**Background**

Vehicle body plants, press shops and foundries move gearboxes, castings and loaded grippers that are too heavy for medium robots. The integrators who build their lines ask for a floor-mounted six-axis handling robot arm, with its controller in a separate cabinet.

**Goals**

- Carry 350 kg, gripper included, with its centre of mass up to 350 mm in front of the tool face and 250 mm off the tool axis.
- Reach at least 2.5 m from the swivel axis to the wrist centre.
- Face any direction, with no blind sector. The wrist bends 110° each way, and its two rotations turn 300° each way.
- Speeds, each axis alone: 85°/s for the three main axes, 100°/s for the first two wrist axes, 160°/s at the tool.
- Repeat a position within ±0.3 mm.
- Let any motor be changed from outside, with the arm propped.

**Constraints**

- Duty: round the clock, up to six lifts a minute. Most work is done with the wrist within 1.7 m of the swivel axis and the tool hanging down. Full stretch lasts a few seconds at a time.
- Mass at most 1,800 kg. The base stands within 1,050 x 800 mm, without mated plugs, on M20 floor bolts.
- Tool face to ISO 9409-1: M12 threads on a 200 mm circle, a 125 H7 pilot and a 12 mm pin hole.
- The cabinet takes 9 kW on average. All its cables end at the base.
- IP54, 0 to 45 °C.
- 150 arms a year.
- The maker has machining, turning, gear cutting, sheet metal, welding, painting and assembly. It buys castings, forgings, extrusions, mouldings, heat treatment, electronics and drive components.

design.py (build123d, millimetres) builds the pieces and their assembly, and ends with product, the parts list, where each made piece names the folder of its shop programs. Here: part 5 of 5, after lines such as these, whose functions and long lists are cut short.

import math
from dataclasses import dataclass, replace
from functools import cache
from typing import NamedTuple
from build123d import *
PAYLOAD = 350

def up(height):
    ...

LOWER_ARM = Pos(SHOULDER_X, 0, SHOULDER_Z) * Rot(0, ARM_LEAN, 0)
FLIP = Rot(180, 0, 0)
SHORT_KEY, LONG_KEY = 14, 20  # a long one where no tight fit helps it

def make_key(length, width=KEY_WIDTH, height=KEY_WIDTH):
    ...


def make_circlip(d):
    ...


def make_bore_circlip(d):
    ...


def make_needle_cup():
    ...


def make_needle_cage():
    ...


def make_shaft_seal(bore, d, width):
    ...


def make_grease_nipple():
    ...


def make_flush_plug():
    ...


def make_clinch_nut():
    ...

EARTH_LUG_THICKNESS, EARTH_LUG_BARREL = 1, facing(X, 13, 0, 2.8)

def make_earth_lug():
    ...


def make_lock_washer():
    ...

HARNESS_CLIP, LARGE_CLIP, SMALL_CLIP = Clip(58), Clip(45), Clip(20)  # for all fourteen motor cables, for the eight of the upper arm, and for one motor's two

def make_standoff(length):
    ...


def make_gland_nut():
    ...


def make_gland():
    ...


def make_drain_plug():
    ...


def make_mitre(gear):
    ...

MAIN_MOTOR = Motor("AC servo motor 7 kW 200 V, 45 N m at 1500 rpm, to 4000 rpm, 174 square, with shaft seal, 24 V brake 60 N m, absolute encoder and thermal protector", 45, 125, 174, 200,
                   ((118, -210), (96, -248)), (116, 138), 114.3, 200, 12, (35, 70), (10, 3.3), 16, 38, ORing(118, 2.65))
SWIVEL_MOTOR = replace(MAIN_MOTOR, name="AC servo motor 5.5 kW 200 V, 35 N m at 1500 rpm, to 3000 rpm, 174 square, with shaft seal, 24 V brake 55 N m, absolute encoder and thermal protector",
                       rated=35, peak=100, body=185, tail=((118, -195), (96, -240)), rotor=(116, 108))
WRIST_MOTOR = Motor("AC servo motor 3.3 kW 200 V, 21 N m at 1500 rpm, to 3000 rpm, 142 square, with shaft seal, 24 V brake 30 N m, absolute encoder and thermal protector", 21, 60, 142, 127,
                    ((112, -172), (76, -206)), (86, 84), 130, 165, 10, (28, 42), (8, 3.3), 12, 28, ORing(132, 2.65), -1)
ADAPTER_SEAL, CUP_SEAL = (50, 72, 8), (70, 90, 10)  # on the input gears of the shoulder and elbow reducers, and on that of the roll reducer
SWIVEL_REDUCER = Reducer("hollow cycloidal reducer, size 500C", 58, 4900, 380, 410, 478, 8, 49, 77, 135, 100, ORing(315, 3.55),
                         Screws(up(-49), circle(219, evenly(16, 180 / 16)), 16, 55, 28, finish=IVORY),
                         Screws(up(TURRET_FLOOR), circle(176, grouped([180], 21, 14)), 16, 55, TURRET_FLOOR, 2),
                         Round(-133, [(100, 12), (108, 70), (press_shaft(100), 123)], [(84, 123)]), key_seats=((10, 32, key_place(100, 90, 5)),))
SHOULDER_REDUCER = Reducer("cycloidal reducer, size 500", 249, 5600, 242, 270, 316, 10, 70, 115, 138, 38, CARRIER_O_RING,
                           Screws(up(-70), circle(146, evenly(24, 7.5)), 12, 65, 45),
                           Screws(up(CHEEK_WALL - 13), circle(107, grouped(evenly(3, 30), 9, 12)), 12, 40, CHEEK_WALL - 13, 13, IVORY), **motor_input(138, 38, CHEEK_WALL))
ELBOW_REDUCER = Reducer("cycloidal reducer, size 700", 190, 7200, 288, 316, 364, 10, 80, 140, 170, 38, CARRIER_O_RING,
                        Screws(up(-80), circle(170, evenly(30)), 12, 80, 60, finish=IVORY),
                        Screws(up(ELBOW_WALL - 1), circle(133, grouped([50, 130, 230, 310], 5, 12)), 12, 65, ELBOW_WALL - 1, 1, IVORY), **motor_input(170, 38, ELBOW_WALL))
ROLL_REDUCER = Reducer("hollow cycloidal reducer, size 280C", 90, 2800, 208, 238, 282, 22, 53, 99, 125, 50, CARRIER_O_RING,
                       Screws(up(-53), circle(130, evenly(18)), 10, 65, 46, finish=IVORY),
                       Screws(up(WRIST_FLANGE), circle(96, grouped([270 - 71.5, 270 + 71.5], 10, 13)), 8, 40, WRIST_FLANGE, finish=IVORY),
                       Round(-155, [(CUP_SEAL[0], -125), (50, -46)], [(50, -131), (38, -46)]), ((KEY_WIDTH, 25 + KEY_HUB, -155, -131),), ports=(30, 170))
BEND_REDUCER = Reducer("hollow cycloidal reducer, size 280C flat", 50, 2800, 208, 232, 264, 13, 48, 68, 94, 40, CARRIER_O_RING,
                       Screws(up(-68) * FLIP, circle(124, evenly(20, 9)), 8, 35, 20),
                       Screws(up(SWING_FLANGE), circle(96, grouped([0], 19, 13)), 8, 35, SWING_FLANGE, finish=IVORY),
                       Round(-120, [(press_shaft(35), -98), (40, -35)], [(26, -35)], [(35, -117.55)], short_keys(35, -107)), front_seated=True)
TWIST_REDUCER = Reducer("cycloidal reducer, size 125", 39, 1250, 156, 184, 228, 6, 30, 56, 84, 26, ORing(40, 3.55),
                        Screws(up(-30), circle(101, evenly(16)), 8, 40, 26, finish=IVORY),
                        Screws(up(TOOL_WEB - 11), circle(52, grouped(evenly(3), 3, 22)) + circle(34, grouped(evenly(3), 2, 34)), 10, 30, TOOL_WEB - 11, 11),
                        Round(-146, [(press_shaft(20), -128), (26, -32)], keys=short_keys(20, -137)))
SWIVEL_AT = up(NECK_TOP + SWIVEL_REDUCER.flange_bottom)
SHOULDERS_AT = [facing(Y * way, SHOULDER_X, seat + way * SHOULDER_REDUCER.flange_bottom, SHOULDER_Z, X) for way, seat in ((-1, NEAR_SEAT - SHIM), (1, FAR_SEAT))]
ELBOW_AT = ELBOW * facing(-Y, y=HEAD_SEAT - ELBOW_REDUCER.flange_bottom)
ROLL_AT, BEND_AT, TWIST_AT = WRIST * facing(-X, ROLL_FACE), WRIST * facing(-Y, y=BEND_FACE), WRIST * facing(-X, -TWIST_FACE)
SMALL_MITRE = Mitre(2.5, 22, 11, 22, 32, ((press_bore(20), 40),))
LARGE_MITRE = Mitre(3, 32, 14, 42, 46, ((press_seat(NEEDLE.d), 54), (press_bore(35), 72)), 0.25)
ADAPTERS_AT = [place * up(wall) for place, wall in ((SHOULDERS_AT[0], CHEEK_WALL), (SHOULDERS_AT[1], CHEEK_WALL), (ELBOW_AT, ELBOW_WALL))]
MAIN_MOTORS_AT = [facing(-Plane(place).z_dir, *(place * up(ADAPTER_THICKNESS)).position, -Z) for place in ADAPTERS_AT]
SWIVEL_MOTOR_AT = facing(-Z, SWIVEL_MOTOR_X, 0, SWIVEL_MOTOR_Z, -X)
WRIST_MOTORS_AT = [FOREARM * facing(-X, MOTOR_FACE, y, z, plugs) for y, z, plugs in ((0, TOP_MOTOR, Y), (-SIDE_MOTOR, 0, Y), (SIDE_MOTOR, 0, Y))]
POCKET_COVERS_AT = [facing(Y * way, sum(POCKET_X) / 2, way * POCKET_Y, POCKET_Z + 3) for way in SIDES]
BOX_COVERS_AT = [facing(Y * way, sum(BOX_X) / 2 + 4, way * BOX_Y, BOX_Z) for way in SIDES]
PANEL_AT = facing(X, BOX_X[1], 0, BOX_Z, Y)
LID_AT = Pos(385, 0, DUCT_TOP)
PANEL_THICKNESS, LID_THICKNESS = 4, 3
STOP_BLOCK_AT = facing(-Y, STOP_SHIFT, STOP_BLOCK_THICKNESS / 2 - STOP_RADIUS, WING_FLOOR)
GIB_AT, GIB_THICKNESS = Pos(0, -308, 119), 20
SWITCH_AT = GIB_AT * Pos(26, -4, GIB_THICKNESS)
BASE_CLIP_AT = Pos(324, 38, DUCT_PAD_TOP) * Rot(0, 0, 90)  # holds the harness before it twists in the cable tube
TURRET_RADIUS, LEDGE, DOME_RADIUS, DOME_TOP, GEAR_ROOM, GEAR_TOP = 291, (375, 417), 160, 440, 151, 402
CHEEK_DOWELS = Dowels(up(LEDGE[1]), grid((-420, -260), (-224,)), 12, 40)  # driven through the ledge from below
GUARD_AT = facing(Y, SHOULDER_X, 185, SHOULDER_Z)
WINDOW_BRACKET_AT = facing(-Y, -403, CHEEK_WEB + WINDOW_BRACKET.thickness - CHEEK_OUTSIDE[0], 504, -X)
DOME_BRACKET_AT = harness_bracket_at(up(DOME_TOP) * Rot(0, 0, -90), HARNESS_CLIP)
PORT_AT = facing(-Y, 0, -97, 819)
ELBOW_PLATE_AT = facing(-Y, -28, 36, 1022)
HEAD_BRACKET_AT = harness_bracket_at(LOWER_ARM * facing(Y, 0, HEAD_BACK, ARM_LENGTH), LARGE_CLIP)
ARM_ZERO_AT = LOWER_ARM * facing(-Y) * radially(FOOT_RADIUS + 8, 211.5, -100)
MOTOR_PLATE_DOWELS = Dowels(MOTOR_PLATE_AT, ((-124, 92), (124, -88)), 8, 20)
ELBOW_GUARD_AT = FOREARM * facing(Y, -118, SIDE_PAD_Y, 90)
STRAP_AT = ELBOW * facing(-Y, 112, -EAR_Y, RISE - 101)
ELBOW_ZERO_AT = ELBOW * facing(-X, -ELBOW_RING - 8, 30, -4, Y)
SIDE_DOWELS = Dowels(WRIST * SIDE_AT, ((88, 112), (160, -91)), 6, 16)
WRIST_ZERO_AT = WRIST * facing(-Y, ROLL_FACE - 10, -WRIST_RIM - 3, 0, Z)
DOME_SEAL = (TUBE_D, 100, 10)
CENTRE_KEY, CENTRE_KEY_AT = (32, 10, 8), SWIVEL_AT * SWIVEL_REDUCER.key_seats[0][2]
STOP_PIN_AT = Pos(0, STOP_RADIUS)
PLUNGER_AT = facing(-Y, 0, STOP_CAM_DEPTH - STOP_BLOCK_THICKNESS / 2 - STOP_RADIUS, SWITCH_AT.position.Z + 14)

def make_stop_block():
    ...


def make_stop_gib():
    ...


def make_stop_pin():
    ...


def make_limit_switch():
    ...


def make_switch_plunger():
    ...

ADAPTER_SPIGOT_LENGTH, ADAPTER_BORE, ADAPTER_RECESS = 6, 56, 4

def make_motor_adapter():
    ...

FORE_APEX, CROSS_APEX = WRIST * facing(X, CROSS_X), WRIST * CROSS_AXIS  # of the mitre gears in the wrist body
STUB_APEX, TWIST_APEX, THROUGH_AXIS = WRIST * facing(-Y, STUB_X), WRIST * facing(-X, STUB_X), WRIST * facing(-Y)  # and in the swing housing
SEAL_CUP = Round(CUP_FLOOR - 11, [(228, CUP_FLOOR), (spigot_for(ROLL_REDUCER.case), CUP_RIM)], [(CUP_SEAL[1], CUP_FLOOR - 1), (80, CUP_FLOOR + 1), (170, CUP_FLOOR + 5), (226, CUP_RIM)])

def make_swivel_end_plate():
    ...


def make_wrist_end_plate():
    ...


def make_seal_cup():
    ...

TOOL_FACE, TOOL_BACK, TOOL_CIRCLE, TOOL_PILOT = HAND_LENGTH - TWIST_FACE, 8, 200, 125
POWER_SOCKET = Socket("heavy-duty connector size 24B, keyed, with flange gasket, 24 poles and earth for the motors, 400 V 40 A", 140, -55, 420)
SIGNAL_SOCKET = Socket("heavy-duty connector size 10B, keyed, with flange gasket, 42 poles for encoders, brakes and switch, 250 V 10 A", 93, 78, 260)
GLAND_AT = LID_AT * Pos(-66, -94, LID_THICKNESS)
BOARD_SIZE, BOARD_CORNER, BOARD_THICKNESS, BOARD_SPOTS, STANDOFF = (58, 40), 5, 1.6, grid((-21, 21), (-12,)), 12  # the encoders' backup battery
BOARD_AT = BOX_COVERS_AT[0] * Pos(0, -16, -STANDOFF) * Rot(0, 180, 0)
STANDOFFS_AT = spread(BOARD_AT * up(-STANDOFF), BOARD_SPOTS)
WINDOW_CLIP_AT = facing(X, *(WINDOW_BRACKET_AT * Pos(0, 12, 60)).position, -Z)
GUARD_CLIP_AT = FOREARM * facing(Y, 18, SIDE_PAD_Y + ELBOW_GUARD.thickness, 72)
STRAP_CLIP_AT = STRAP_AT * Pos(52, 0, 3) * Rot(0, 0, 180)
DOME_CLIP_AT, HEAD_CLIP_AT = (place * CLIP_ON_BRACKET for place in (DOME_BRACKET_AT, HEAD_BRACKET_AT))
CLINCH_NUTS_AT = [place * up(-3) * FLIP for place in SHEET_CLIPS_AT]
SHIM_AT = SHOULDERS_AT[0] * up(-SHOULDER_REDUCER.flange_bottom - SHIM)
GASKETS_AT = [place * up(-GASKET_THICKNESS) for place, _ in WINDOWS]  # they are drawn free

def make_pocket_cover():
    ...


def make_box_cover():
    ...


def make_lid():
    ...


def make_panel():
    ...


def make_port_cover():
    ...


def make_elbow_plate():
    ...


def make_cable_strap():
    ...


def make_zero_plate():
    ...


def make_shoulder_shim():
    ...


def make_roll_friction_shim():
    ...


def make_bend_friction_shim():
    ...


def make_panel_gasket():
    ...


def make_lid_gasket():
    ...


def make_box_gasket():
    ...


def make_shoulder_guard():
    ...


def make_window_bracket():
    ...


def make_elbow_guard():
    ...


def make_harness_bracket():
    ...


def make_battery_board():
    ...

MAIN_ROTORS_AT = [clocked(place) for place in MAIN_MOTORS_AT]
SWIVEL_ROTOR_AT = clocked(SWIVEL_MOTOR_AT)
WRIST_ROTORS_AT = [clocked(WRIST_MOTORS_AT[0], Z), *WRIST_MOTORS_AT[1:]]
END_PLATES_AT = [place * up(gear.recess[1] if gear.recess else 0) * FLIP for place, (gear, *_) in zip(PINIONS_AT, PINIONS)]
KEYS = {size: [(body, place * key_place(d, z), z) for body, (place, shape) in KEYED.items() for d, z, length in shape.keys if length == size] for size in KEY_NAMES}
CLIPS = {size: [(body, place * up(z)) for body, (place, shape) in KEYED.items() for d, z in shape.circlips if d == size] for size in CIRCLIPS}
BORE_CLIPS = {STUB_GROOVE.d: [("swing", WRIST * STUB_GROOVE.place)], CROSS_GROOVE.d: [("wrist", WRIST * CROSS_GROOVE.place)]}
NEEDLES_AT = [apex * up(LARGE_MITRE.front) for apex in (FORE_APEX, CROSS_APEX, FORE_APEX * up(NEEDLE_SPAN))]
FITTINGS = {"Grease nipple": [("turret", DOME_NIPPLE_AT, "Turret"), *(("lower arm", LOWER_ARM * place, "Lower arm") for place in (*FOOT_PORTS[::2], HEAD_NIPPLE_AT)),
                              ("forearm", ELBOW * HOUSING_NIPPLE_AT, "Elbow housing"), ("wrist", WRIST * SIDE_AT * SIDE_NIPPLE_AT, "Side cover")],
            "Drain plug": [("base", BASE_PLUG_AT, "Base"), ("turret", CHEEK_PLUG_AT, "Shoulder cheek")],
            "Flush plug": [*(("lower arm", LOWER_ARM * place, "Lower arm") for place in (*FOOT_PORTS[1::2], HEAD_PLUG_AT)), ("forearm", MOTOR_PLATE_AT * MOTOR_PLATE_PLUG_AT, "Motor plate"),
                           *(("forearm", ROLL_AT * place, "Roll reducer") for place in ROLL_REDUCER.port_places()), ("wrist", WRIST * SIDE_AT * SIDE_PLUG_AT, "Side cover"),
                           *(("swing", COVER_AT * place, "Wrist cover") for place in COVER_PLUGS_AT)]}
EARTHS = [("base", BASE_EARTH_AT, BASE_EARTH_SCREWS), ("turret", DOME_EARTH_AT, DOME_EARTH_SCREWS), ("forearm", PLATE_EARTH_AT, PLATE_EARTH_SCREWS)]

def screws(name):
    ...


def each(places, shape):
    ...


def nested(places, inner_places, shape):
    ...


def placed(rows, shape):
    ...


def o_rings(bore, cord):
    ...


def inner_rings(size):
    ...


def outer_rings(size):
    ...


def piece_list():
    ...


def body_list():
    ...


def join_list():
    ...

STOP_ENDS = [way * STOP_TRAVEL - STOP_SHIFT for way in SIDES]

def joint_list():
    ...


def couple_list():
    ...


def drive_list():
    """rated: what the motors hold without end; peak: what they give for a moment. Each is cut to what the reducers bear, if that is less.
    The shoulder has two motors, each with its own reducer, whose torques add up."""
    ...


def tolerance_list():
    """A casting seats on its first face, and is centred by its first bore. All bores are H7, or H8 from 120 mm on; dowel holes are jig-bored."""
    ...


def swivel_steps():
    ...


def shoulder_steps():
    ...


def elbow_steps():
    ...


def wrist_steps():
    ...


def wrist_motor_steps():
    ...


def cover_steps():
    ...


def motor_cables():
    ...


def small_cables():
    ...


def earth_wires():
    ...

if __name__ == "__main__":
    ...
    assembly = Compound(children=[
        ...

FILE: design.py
        BOX_COVERS_AT[1] * make_box_cover(),  # Box cover-1
        BOARD_AT * make_battery_board(),  # Battery board-1
        LID_AT * make_lid(),  # Lid-1
        PANEL_AT * make_panel(),  # Panel-1
        STOP_BLOCK_AT * make_stop_block(),  # Stop block-1
        GIB_AT * make_stop_gib(),  # Stop gib-1
        STOP_PIN_AT * make_stop_pin(),  # Stop pin-1
        SHIM_AT * make_shoulder_shim(),  # Shoulder shim-1
        ROLL_AT * make_roll_friction_shim(),  # Roll friction shim-1
        BEND_AT * make_bend_friction_shim(),  # Bend friction shim-1
        ROLL_AT * make_seal_cup(),  # Seal cup-1
        GASKETS_AT[0] * make_panel_gasket(),  # Panel gasket-1
        GASKETS_AT[1] * make_lid_gasket(),  # Lid gasket-1
        GUARD_AT * make_shoulder_guard(),  # Shoulder guard-1
        LOWER_ARM * PORT_AT * make_port_cover(),  # Port cover-1
        LOWER_ARM * ELBOW_PLATE_AT * make_elbow_plate(),  # Elbow plate-1
        ELBOW_GUARD_AT * make_elbow_guard(),  # Elbow guard-1
        STRAP_AT * make_cable_strap(),  # Cable strap-1
        *each(ADAPTERS_AT, make_motor_adapter()),  # Motor adapter
        *each(POCKET_COVERS_AT, make_pocket_cover()),  # Pocket cover
        WINDOW_BRACKET_AT * make_window_bracket(),  # Window bracket-1
        *each(GASKETS_AT[2:], make_box_gasket()),  # Box gasket
        *each([DOME_BRACKET_AT, HEAD_BRACKET_AT], make_harness_bracket()),  # Harness bracket
        *each([ELBOW_ZERO_AT, WRIST_ZERO_AT, ARM_ZERO_AT], make_zero_plate()),  # Zero plate
        *each([SWIVEL_MOTOR_AT], SWIVEL_MOTOR.housing()),  # Swivel motor housing
        *each([SWIVEL_MOTOR_AT], SWIVEL_MOTOR.stator()),  # Swivel motor stator
        *each([SWIVEL_MOTOR_AT], SWIVEL_MOTOR.brake()),  # Swivel motor brake
        *each([SWIVEL_MOTOR_AT], SWIVEL_MOTOR.encoder()),  # Swivel motor encoder
        *each([SWIVEL_MOTOR_AT], SWIVEL_MOTOR.power_plug()),  # Swivel motor power plug
        *each([SWIVEL_MOTOR_AT], SWIVEL_MOTOR.encoder_plug()),  # Swivel motor encoder plug
        *each([SWIVEL_ROTOR_AT], SWIVEL_MOTOR.rotor_shaft()),  # Swivel motor rotor
        *nested([SWIVEL_MOTOR_AT], SWIVEL_MOTOR.bearing_places(), SWIVEL_MOTOR.bearing()),  # Swivel motor bearing
        *each(MAIN_MOTORS_AT, MAIN_MOTOR.housing()),  # Main motor housing
        *each(MAIN_MOTORS_AT, MAIN_MOTOR.stator()),  # Main motor stator
        *each(MAIN_MOTORS_AT, MAIN_MOTOR.brake()),  # Main motor brake
        *each(MAIN_MOTORS_AT, MAIN_MOTOR.encoder()),  # Main motor encoder
        *each(MAIN_MOTORS_AT, MAIN_MOTOR.power_plug()),  # Main motor power plug
        *each(MAIN_MOTORS_AT, MAIN_MOTOR.encoder_plug()),  # Main motor encoder plug
        *each(MAIN_ROTORS_AT, MAIN_MOTOR.rotor_shaft()),  # Main motor rotor
        *nested(MAIN_MOTORS_AT, MAIN_MOTOR.bearing_places(), MAIN_MOTOR.bearing()),  # Main motor bearing
        *each(WRIST_MOTORS_AT, WRIST_MOTOR.housing()),  # Wrist motor housing
        *each(WRIST_MOTORS_AT, WRIST_MOTOR.stator()),  # Wrist motor stator
        *each(WRIST_MOTORS_AT, WRIST_MOTOR.brake()),  # Wrist motor brake
        *each(WRIST_MOTORS_AT, WRIST_MOTOR.encoder()),  # Wrist motor encoder
        *each(WRIST_MOTORS_AT, WRIST_MOTOR.power_plug()),  # Wrist motor power plug
        *each(WRIST_MOTORS_AT, WRIST_MOTOR.encoder_plug()),  # Wrist motor encoder plug
        *each(WRIST_ROTORS_AT, WRIST_MOTOR.rotor_shaft()),  # Wrist motor rotor
        *nested(WRIST_MOTORS_AT, WRIST_MOTOR.bearing_places(), WRIST_MOTOR.bearing()),  # Wrist motor bearing
        *each([SWIVEL_AT], SWIVEL_REDUCER.case_ring()),  # Swivel reducer case
        *each([SWIVEL_AT], SWIVEL_REDUCER.output()),  # Swivel reducer carrier
        *each([SWIVEL_AT], SWIVEL_REDUCER.seal()),  # Swivel reducer seal
        *each([SWIVEL_AT], SWIVEL_REDUCER.input_gear()),  # Swivel reducer input gear
        *nested([SWIVEL_AT], SWIVEL_REDUCER.bearing_places(), SWIVEL_REDUCER.main_bearing()),  # Swivel reducer main bearing
        *nested([SWIVEL_AT], SWIVEL_REDUCER.disc_places(), SWIVEL_REDUCER.disc()),  # Swivel reducer disc
        *nested([SWIVEL_AT], SWIVEL_REDUCER.crank_places(), SWIVEL_REDUCER.crank()),  # Swivel reducer crank
        *each(SHOULDERS_AT, SHOULDER_REDUCER.case_ring()),  # Shoulder reducer case
        *each(SHOULDERS_AT, SHOULDER_REDUCER.output()),  # Shoulder reducer carrier
        *each(SHOULDERS_AT, SHOULDER_REDUCER.seal()),  # Shoulder reducer seal
        *each(SHOULDERS_AT, SHOULDER_REDUCER.input_gear()),  # Shoulder reducer input gear
        *nested(SHOULDERS_AT, SHOULDER_REDUCER.bearing_places(), SHOULDER_REDUCER.main_bearing()),  # Shoulder reducer main bearing
        *nested(SHOULDERS_AT, SHOULDER_REDUCER.disc_places(), SHOULDER_REDUCER.disc()),  # Shoulder reducer disc
        *nested(SHOULDERS_AT, SHOULDER_REDUCER.crank_places(), SHOULDER_REDUCER.crank()),  # Shoulder reducer crank
        *each([ELBOW_AT], ELBOW_REDUCER.case_ring()),  # Elbow reducer case
        *each([ELBOW_AT], ELBOW_REDUCER.output()),  # Elbow reducer carrier
        *each([ELBOW_AT], ELBOW_REDUCER.seal()),  # Elbow reducer seal
        *each([ELBOW_AT], ELBOW_REDUCER.input_gear()),  # Elbow reducer input gear
        *nested([ELBOW_AT], ELBOW_REDUCER.bearing_places(), ELBOW_REDUCER.main_bearing()),  # Elbow reducer main bearing
        *nested([ELBOW_AT], ELBOW_REDUCER.disc_places(), ELBOW_REDUCER.disc()),  # Elbow reducer disc
        *nested([ELBOW_AT], ELBOW_REDUCER.crank_places(), ELBOW_REDUCER.crank()),  # Elbow reducer crank
        *each([ROLL_AT], ROLL_REDUCER.case_ring()),  # Roll reducer case
        *each([ROLL_AT], ROLL_REDUCER.output()),  # Roll reducer carrier
        *each([ROLL_AT], ROLL_REDUCER.seal()),  # Roll reducer seal
        *each([ROLL_AT], ROLL_REDUCER.input_gear()),  # Roll reducer input gear
        *nested([ROLL_AT], ROLL_REDUCER.bearing_places(), ROLL_REDUCER.main_bearing()),  # Roll reducer main bearing
        *nested([ROLL_AT], ROLL_REDUCER.disc_places(), ROLL_REDUCER.disc()),  # Roll reducer disc
        *nested([ROLL_AT], ROLL_REDUCER.crank_places(), ROLL_REDUCER.crank()),  # Roll reducer crank
        *each([BEND_AT], BEND_REDUCER.case_ring()),  # Bend reducer case
        *each([BEND_AT], BEND_REDUCER.output()),  # Bend reducer carrier
        *each([BEND_AT], BEND_REDUCER.seal()),  # Bend reducer seal
        *each([BEND_AT], BEND_REDUCER.input_gear()),  # Bend reducer input gear
        *nested([BEND_AT], BEND_REDUCER.bearing_places(), BEND_REDUCER.main_bearing()),  # Bend reducer main bearing
        *nested([BEND_AT], BEND_REDUCER.disc_places(), BEND_REDUCER.disc()),  # Bend reducer disc
        *nested([BEND_AT], BEND_REDUCER.crank_places(), BEND_REDUCER.crank()),  # Bend reducer crank
        *each([TWIST_AT], TWIST_REDUCER.case_ring()),  # Twist reducer case
        *each([TWIST_AT], TWIST_REDUCER.output()),  # Twist reducer carrier
        *each([TWIST_AT], TWIST_REDUCER.seal()),  # Twist reducer seal
        *each([TWIST_AT], TWIST_REDUCER.input_gear()),  # Twist reducer input gear
        *nested([TWIST_AT], TWIST_REDUCER.bearing_places(), TWIST_REDUCER.main_bearing()),  # Twist reducer main bearing
        *nested([TWIST_AT], TWIST_REDUCER.disc_places(), TWIST_REDUCER.disc()),  # Twist reducer disc
        *nested([TWIST_AT], TWIST_REDUCER.crank_places(), TWIST_REDUCER.crank()),  # Twist reducer crank
        *o_rings(40, 3.55),  # O-ring 40x3.55
        *o_rings(75, 3),  # O-ring 75x3
        *o_rings(106, 3.55),  # O-ring 106x3.55
        *o_rings(118, 2.65),  # O-ring 118x2.65
        *o_rings(132, 2.65),  # O-ring 132x2.65
        *o_rings(150, 3.55),  # O-ring 150x3.55
        *o_rings(179, 3),  # O-ring 179x3
        *o_rings(227, 3),  # O-ring 227x3
        *o_rings(233, 3),  # O-ring 233x3
        *o_rings(265, 3),  # O-ring 265x3
        *o_rings(311, 3),  # O-ring 311x3
        *o_rings(315, 3.55),  # O-ring 315x3.55
        *o_rings(405, 3),  # O-ring 405x3
        *inner_rings("6820"),  # Bearing 6820 inner ring
        *outer_rings("6820"),  # Bearing 6820 outer ring
        *inner_rings("6010 2RS"),  # Bearing 6010 2RS inner ring
        *outer_rings("6010 2RS"),  # Bearing 6010 2RS outer ring
        *inner_rings("6007 2RS"),  # Bearing 6007 2RS inner ring
        *outer_rings("6007 2RS"),  # Bearing 6007 2RS outer ring
        *inner_rings("6007"),  # Bearing 6007 inner ring
        *outer_rings("6007"),  # Bearing 6007 outer ring
        *inner_rings("6907 2RS"),  # Bearing 6907 2RS inner ring
        *outer_rings("6907 2RS"),  # Bearing 6907 2RS outer ring
        *inner_rings("6004"),  # Bearing 6004 inner ring
        *outer_rings("6004"),  # Bearing 6004 outer ring
        *inner_rings("6204"),  # Bearing 6204 inner ring
        *outer_rings("6204"),  # Bearing 6204 outer ring
        *each(NEEDLES_AT, make_needle_cup()),  # Needle bearing cup
        *each(NEEDLES_AT, make_needle_cage()),  # Needle bearing cage
        *each([FORE_APEX, CROSS_APEX], make_mitre(LARGE_MITRE)),  # Large mitre gear
        *each([FORE_APEX, CROSS_APEX, STUB_APEX, TWIST_APEX], make_mitre(SMALL_MITRE)),  # Small mitre gear
        *placed(KEYS[SHORT_KEY], make_key(SHORT_KEY)),  # Key
        *placed(KEYS[LONG_KEY], make_key(LONG_KEY)),  # Long key
        CENTRE_KEY_AT * make_key(*CENTRE_KEY),  # Centre key-1
        *placed(CLIPS[20], make_circlip(20)),  # Circlip 20
        *placed(CLIPS[35], make_circlip(35)),  # Circlip 35
        *placed(BORE_CLIPS[42], make_bore_circlip(42)),  # Bore circlip 42
        *placed(BORE_CLIPS[62], make_bore_circlip(62)),  # Bore circlip 62
        END_PLATES_AT[0] * make_swivel_end_plate(),  # Swivel end plate-1
        *each(END_PLATES_AT[1:], make_wrist_end_plate()),  # Wrist end plate
        up(DOME_TOP) * FLIP * make_shaft_seal(*DOME_SEAL),  # Tube seal-1
        *each([place * up(ADAPTER_SEAL[2] - ADAPTER_SPIGOT_LENGTH) * FLIP for place in ADAPTERS_AT], make_shaft_seal(*ADAPTER_SEAL)),  # Motor seal
        ROLL_AT * up(SEAL_CUP.start) * make_shaft_seal(*CUP_SEAL),  # Cup seal-1
        *placed(FITTINGS["Grease nipple"], make_grease_nipple()),  # Grease nipple
        *placed(FITTINGS["Drain plug"], make_drain_plug()),  # Drain plug
        *placed(FITTINGS["Flush plug"], make_flush_plug()),  # Flush plug
        POWER_SOCKET.place * POWER_SOCKET.shape(),  # Power socket-1
        SIGNAL_SOCKET.place * SIGNAL_SOCKET.shape(),  # Signal socket-1
        GLAND_AT * make_gland(),  # Cable gland-1
        GLAND_AT * up(-LID_THICKNESS) * FLIP * make_gland_nut(),  # Gland nut-1
        SWITCH_AT * make_limit_switch(),  # Limit switch-1
        PLUNGER_AT * make_switch_plunger(),  # Limit switch plunger-1
        *placed(EARTHS, make_earth_lug()),  # Earth lug
        *placed(EARTHS, up(EARTH_LUG_THICKNESS) * make_lock_washer()),  # Serrated lock washer
        *each(STANDOFFS_AT, make_standoff(STANDOFF)),  # Standoff
        *each([WINDOW_CLIP_AT, STRAP_CLIP_AT], SMALL_CLIP.shape()),  # Cable clip
        *each([GUARD_CLIP_AT, HEAD_CLIP_AT], LARGE_CLIP.shape()),  # Arm harness clip
        *each([BASE_CLIP_AT, DOME_CLIP_AT], HARNESS_CLIP.shape()),  # Harness clip
        *each(CLINCH_NUTS_AT, make_clinch_nut()),  # Clinch nut
        *CHEEK_DOWELS.copies(),  # Cheek dowel
        *MOTOR_PLATE_DOWELS.copies(),  # Motor plate dowel
        *SIDE_DOWELS.copies(),  # Side cover dowel
        *screws("Black button screw M6x12, thread lock"),  # Black button screw M6x12, thread lock
        *screws("Black cap screw M10x30"),  # Black cap screw M10x30
        *screws("Black cap screw M12x25, thread lock"),  # Black cap screw M12x25, thread lock
        *screws("Black cap screw M12x30, thread lock"),  # Black cap screw M12x30, thread lock
        *screws("Black cap screw M12x50, thread lock"),  # Black cap screw M12x50, thread lock
        *screws("Black cap screw M12x65"),  # Black cap screw M12x65
        *screws("Black cap screw M12x80, thread lock"),  # Black cap screw M12x80, thread lock
        *screws("Black cap screw M16x100, thread lock"),  # Black cap screw M16x100, thread lock
        *screws("Black cap screw M16x35, thread lock"),  # Black cap screw M16x35, thread lock
        *screws("Black cap screw M16x55"),  # Black cap screw M16x55
        *screws("Black cap screw M6x20"),  # Black cap screw M6x20
        *screws("Black cap screw M8x16, thread lock"),  # Black cap screw M8x16, thread lock
        *screws("Black cap screw M8x25"),  # Black cap screw M8x25
        *screws("Black cap screw M8x35"),  # Black cap screw M8x35
        *screws("Painted button screw M6x12, thread lock"),  # Painted button screw M6x12, thread lock
        *screws("Painted button screw M6x20"),  # Painted button screw M6x20
        *screws("Painted cap screw M10x65"),  # Painted cap screw M10x65
        *screws("Painted cap screw M12x40"),  # Painted cap screw M12x40
        *screws("Painted cap screw M12x60"),  # Painted cap screw M12x60
        *screws("Painted cap screw M12x65"),  # Painted cap screw M12x65
        *screws("Painted cap screw M12x80"),  # Painted cap screw M12x80
        *screws("Painted cap screw M16x50"),  # Painted cap screw M16x50
        *screws("Painted cap screw M16x55"),  # Painted cap screw M16x55
        *screws("Painted cap screw M16x70"),  # Painted cap screw M16x70
        *screws("Painted cap screw M6x20"),  # Painted cap screw M6x20
        *screws("Painted cap screw M8x35"),  # Painted cap screw M8x35
        *screws("Painted cap screw M8x40"),  # Painted cap screw M8x40
        *screws("Zinc button screw M3x6, thread lock"),  # Zinc button screw M3x6, thread lock
        *screws("Zinc button screw M4x10, thread lock"),  # Zinc button screw M4x10, thread lock
        *screws("Zinc button screw M4x8"),  # Zinc button screw M4x8
        *screws("Zinc button screw M6x10, thread lock"),  # Zinc button screw M6x10, thread lock
        *screws("Zinc button screw M6x12, thread lock"),  # Zinc button screw M6x12, thread lock
        *screws("Zinc cap screw M10x35, thread lock"),  # Zinc cap screw M10x35, thread lock
        *screws("Zinc cap screw M12x30"),  # Zinc cap screw M12x30
        *screws("Zinc cap screw M5x50"),  # Zinc cap screw M5x50
    ])
    product = {
        "name": "six-axis heavy-payload robot arm, 350 kg",
        "yearly": 150,
        "pieces": piece_list(),
        "bodies": body_list(),
        "joins": join_list(),
        "joints": joint_list(),
        "couples": couple_list(),
        "stops": [{"joint": "stop block", "at": end, "between": ["Stop block-1", "Base-1"]} for end in STOP_ENDS],
        "followers": [{"joint": "stop block", "between": ["Stop block-1", "Stop pin-1"], "pushed": True},
                      {"joint": "switch plunger", "between": ["Limit switch plunger-1", "Stop block-1"], "toward": -1}],
        "drives": drive_list(),
        "tolerances": tolerance_list(),
        "tools": [{"on": "Tool flange-1", "at": list((TWIST_AT * up(TOOL_FACE)).position), "payload_kg": PAYLOAD}],
        # The controller is a cabinet of its own, and its cables end at the two sockets in the base. Its stop circuit cuts the drives and lets the brakes close.
        # 200 V three-phase from seven fused servo amplifiers, by the power socket, on ETFE cores of 4 mm2: 32 A (90 A for a second) to each shoulder motor and the elbow motor,
        # 25 A (70 A) to the swivel motor, 15 A (45 A) to each wrist motor. The socket's earth goes to a screw of its own on base, turret and motor plate, and in each cable to the motor's frame.
        # 24 V, 1.2 A from seven brake outputs, by the signal socket, and on in the same cable as each motor's phases; the fork of these cores is left out
        # 5 V, 0.2 A and a serial pair from each amplifier's encoder input, by the signal socket and one cable to each absolute encoder.
        # 24 V, 0.1 A from the safety board, by the signal socket, through the two contacts of the limit switch.
        # 3 V, 0.3 mA from the lithium cell on the battery board, by the signal socket, to all encoders while the cabinet is off.
        "cables": motor_cables() + small_cables() + earth_wires(),
        "order": swivel_steps() + shoulder_steps() + elbow_steps() + wrist_steps() + wrist_motor_steps() + cover_steps(),
        "show": [{"move": {"swivel": -35, "shoulder": -70, "elbow": 35, "bend": -55}, "seconds": 1.5},
                 {"move": {"shoulder": -25, "elbow": 25, "bend": -90, "twist": 90}, "seconds": 1},
                 {"move": {"swivel": 80, "roll": 120, "bend": 50, "twist": 180}, "seconds": 1.5},
                 {"move": {"shoulder": -60, "elbow": 40, "roll": 0, "bend": -70}, "seconds": 1.2},
                 {"move": {"swivel": 0, "shoulder": 0, "elbow": 0, "bend": 0, "twist": 0}, "seconds": 1.3}],
        "stands": False,
        "mounted": ["Base-1"],
        "spec": {"grams": 1620000, "watts": 9000, "ip": 54, "celsius": [0, 45], "mates": [["Tool flange-1", f"PCD {TOOL_CIRCLE}"]]},
    }
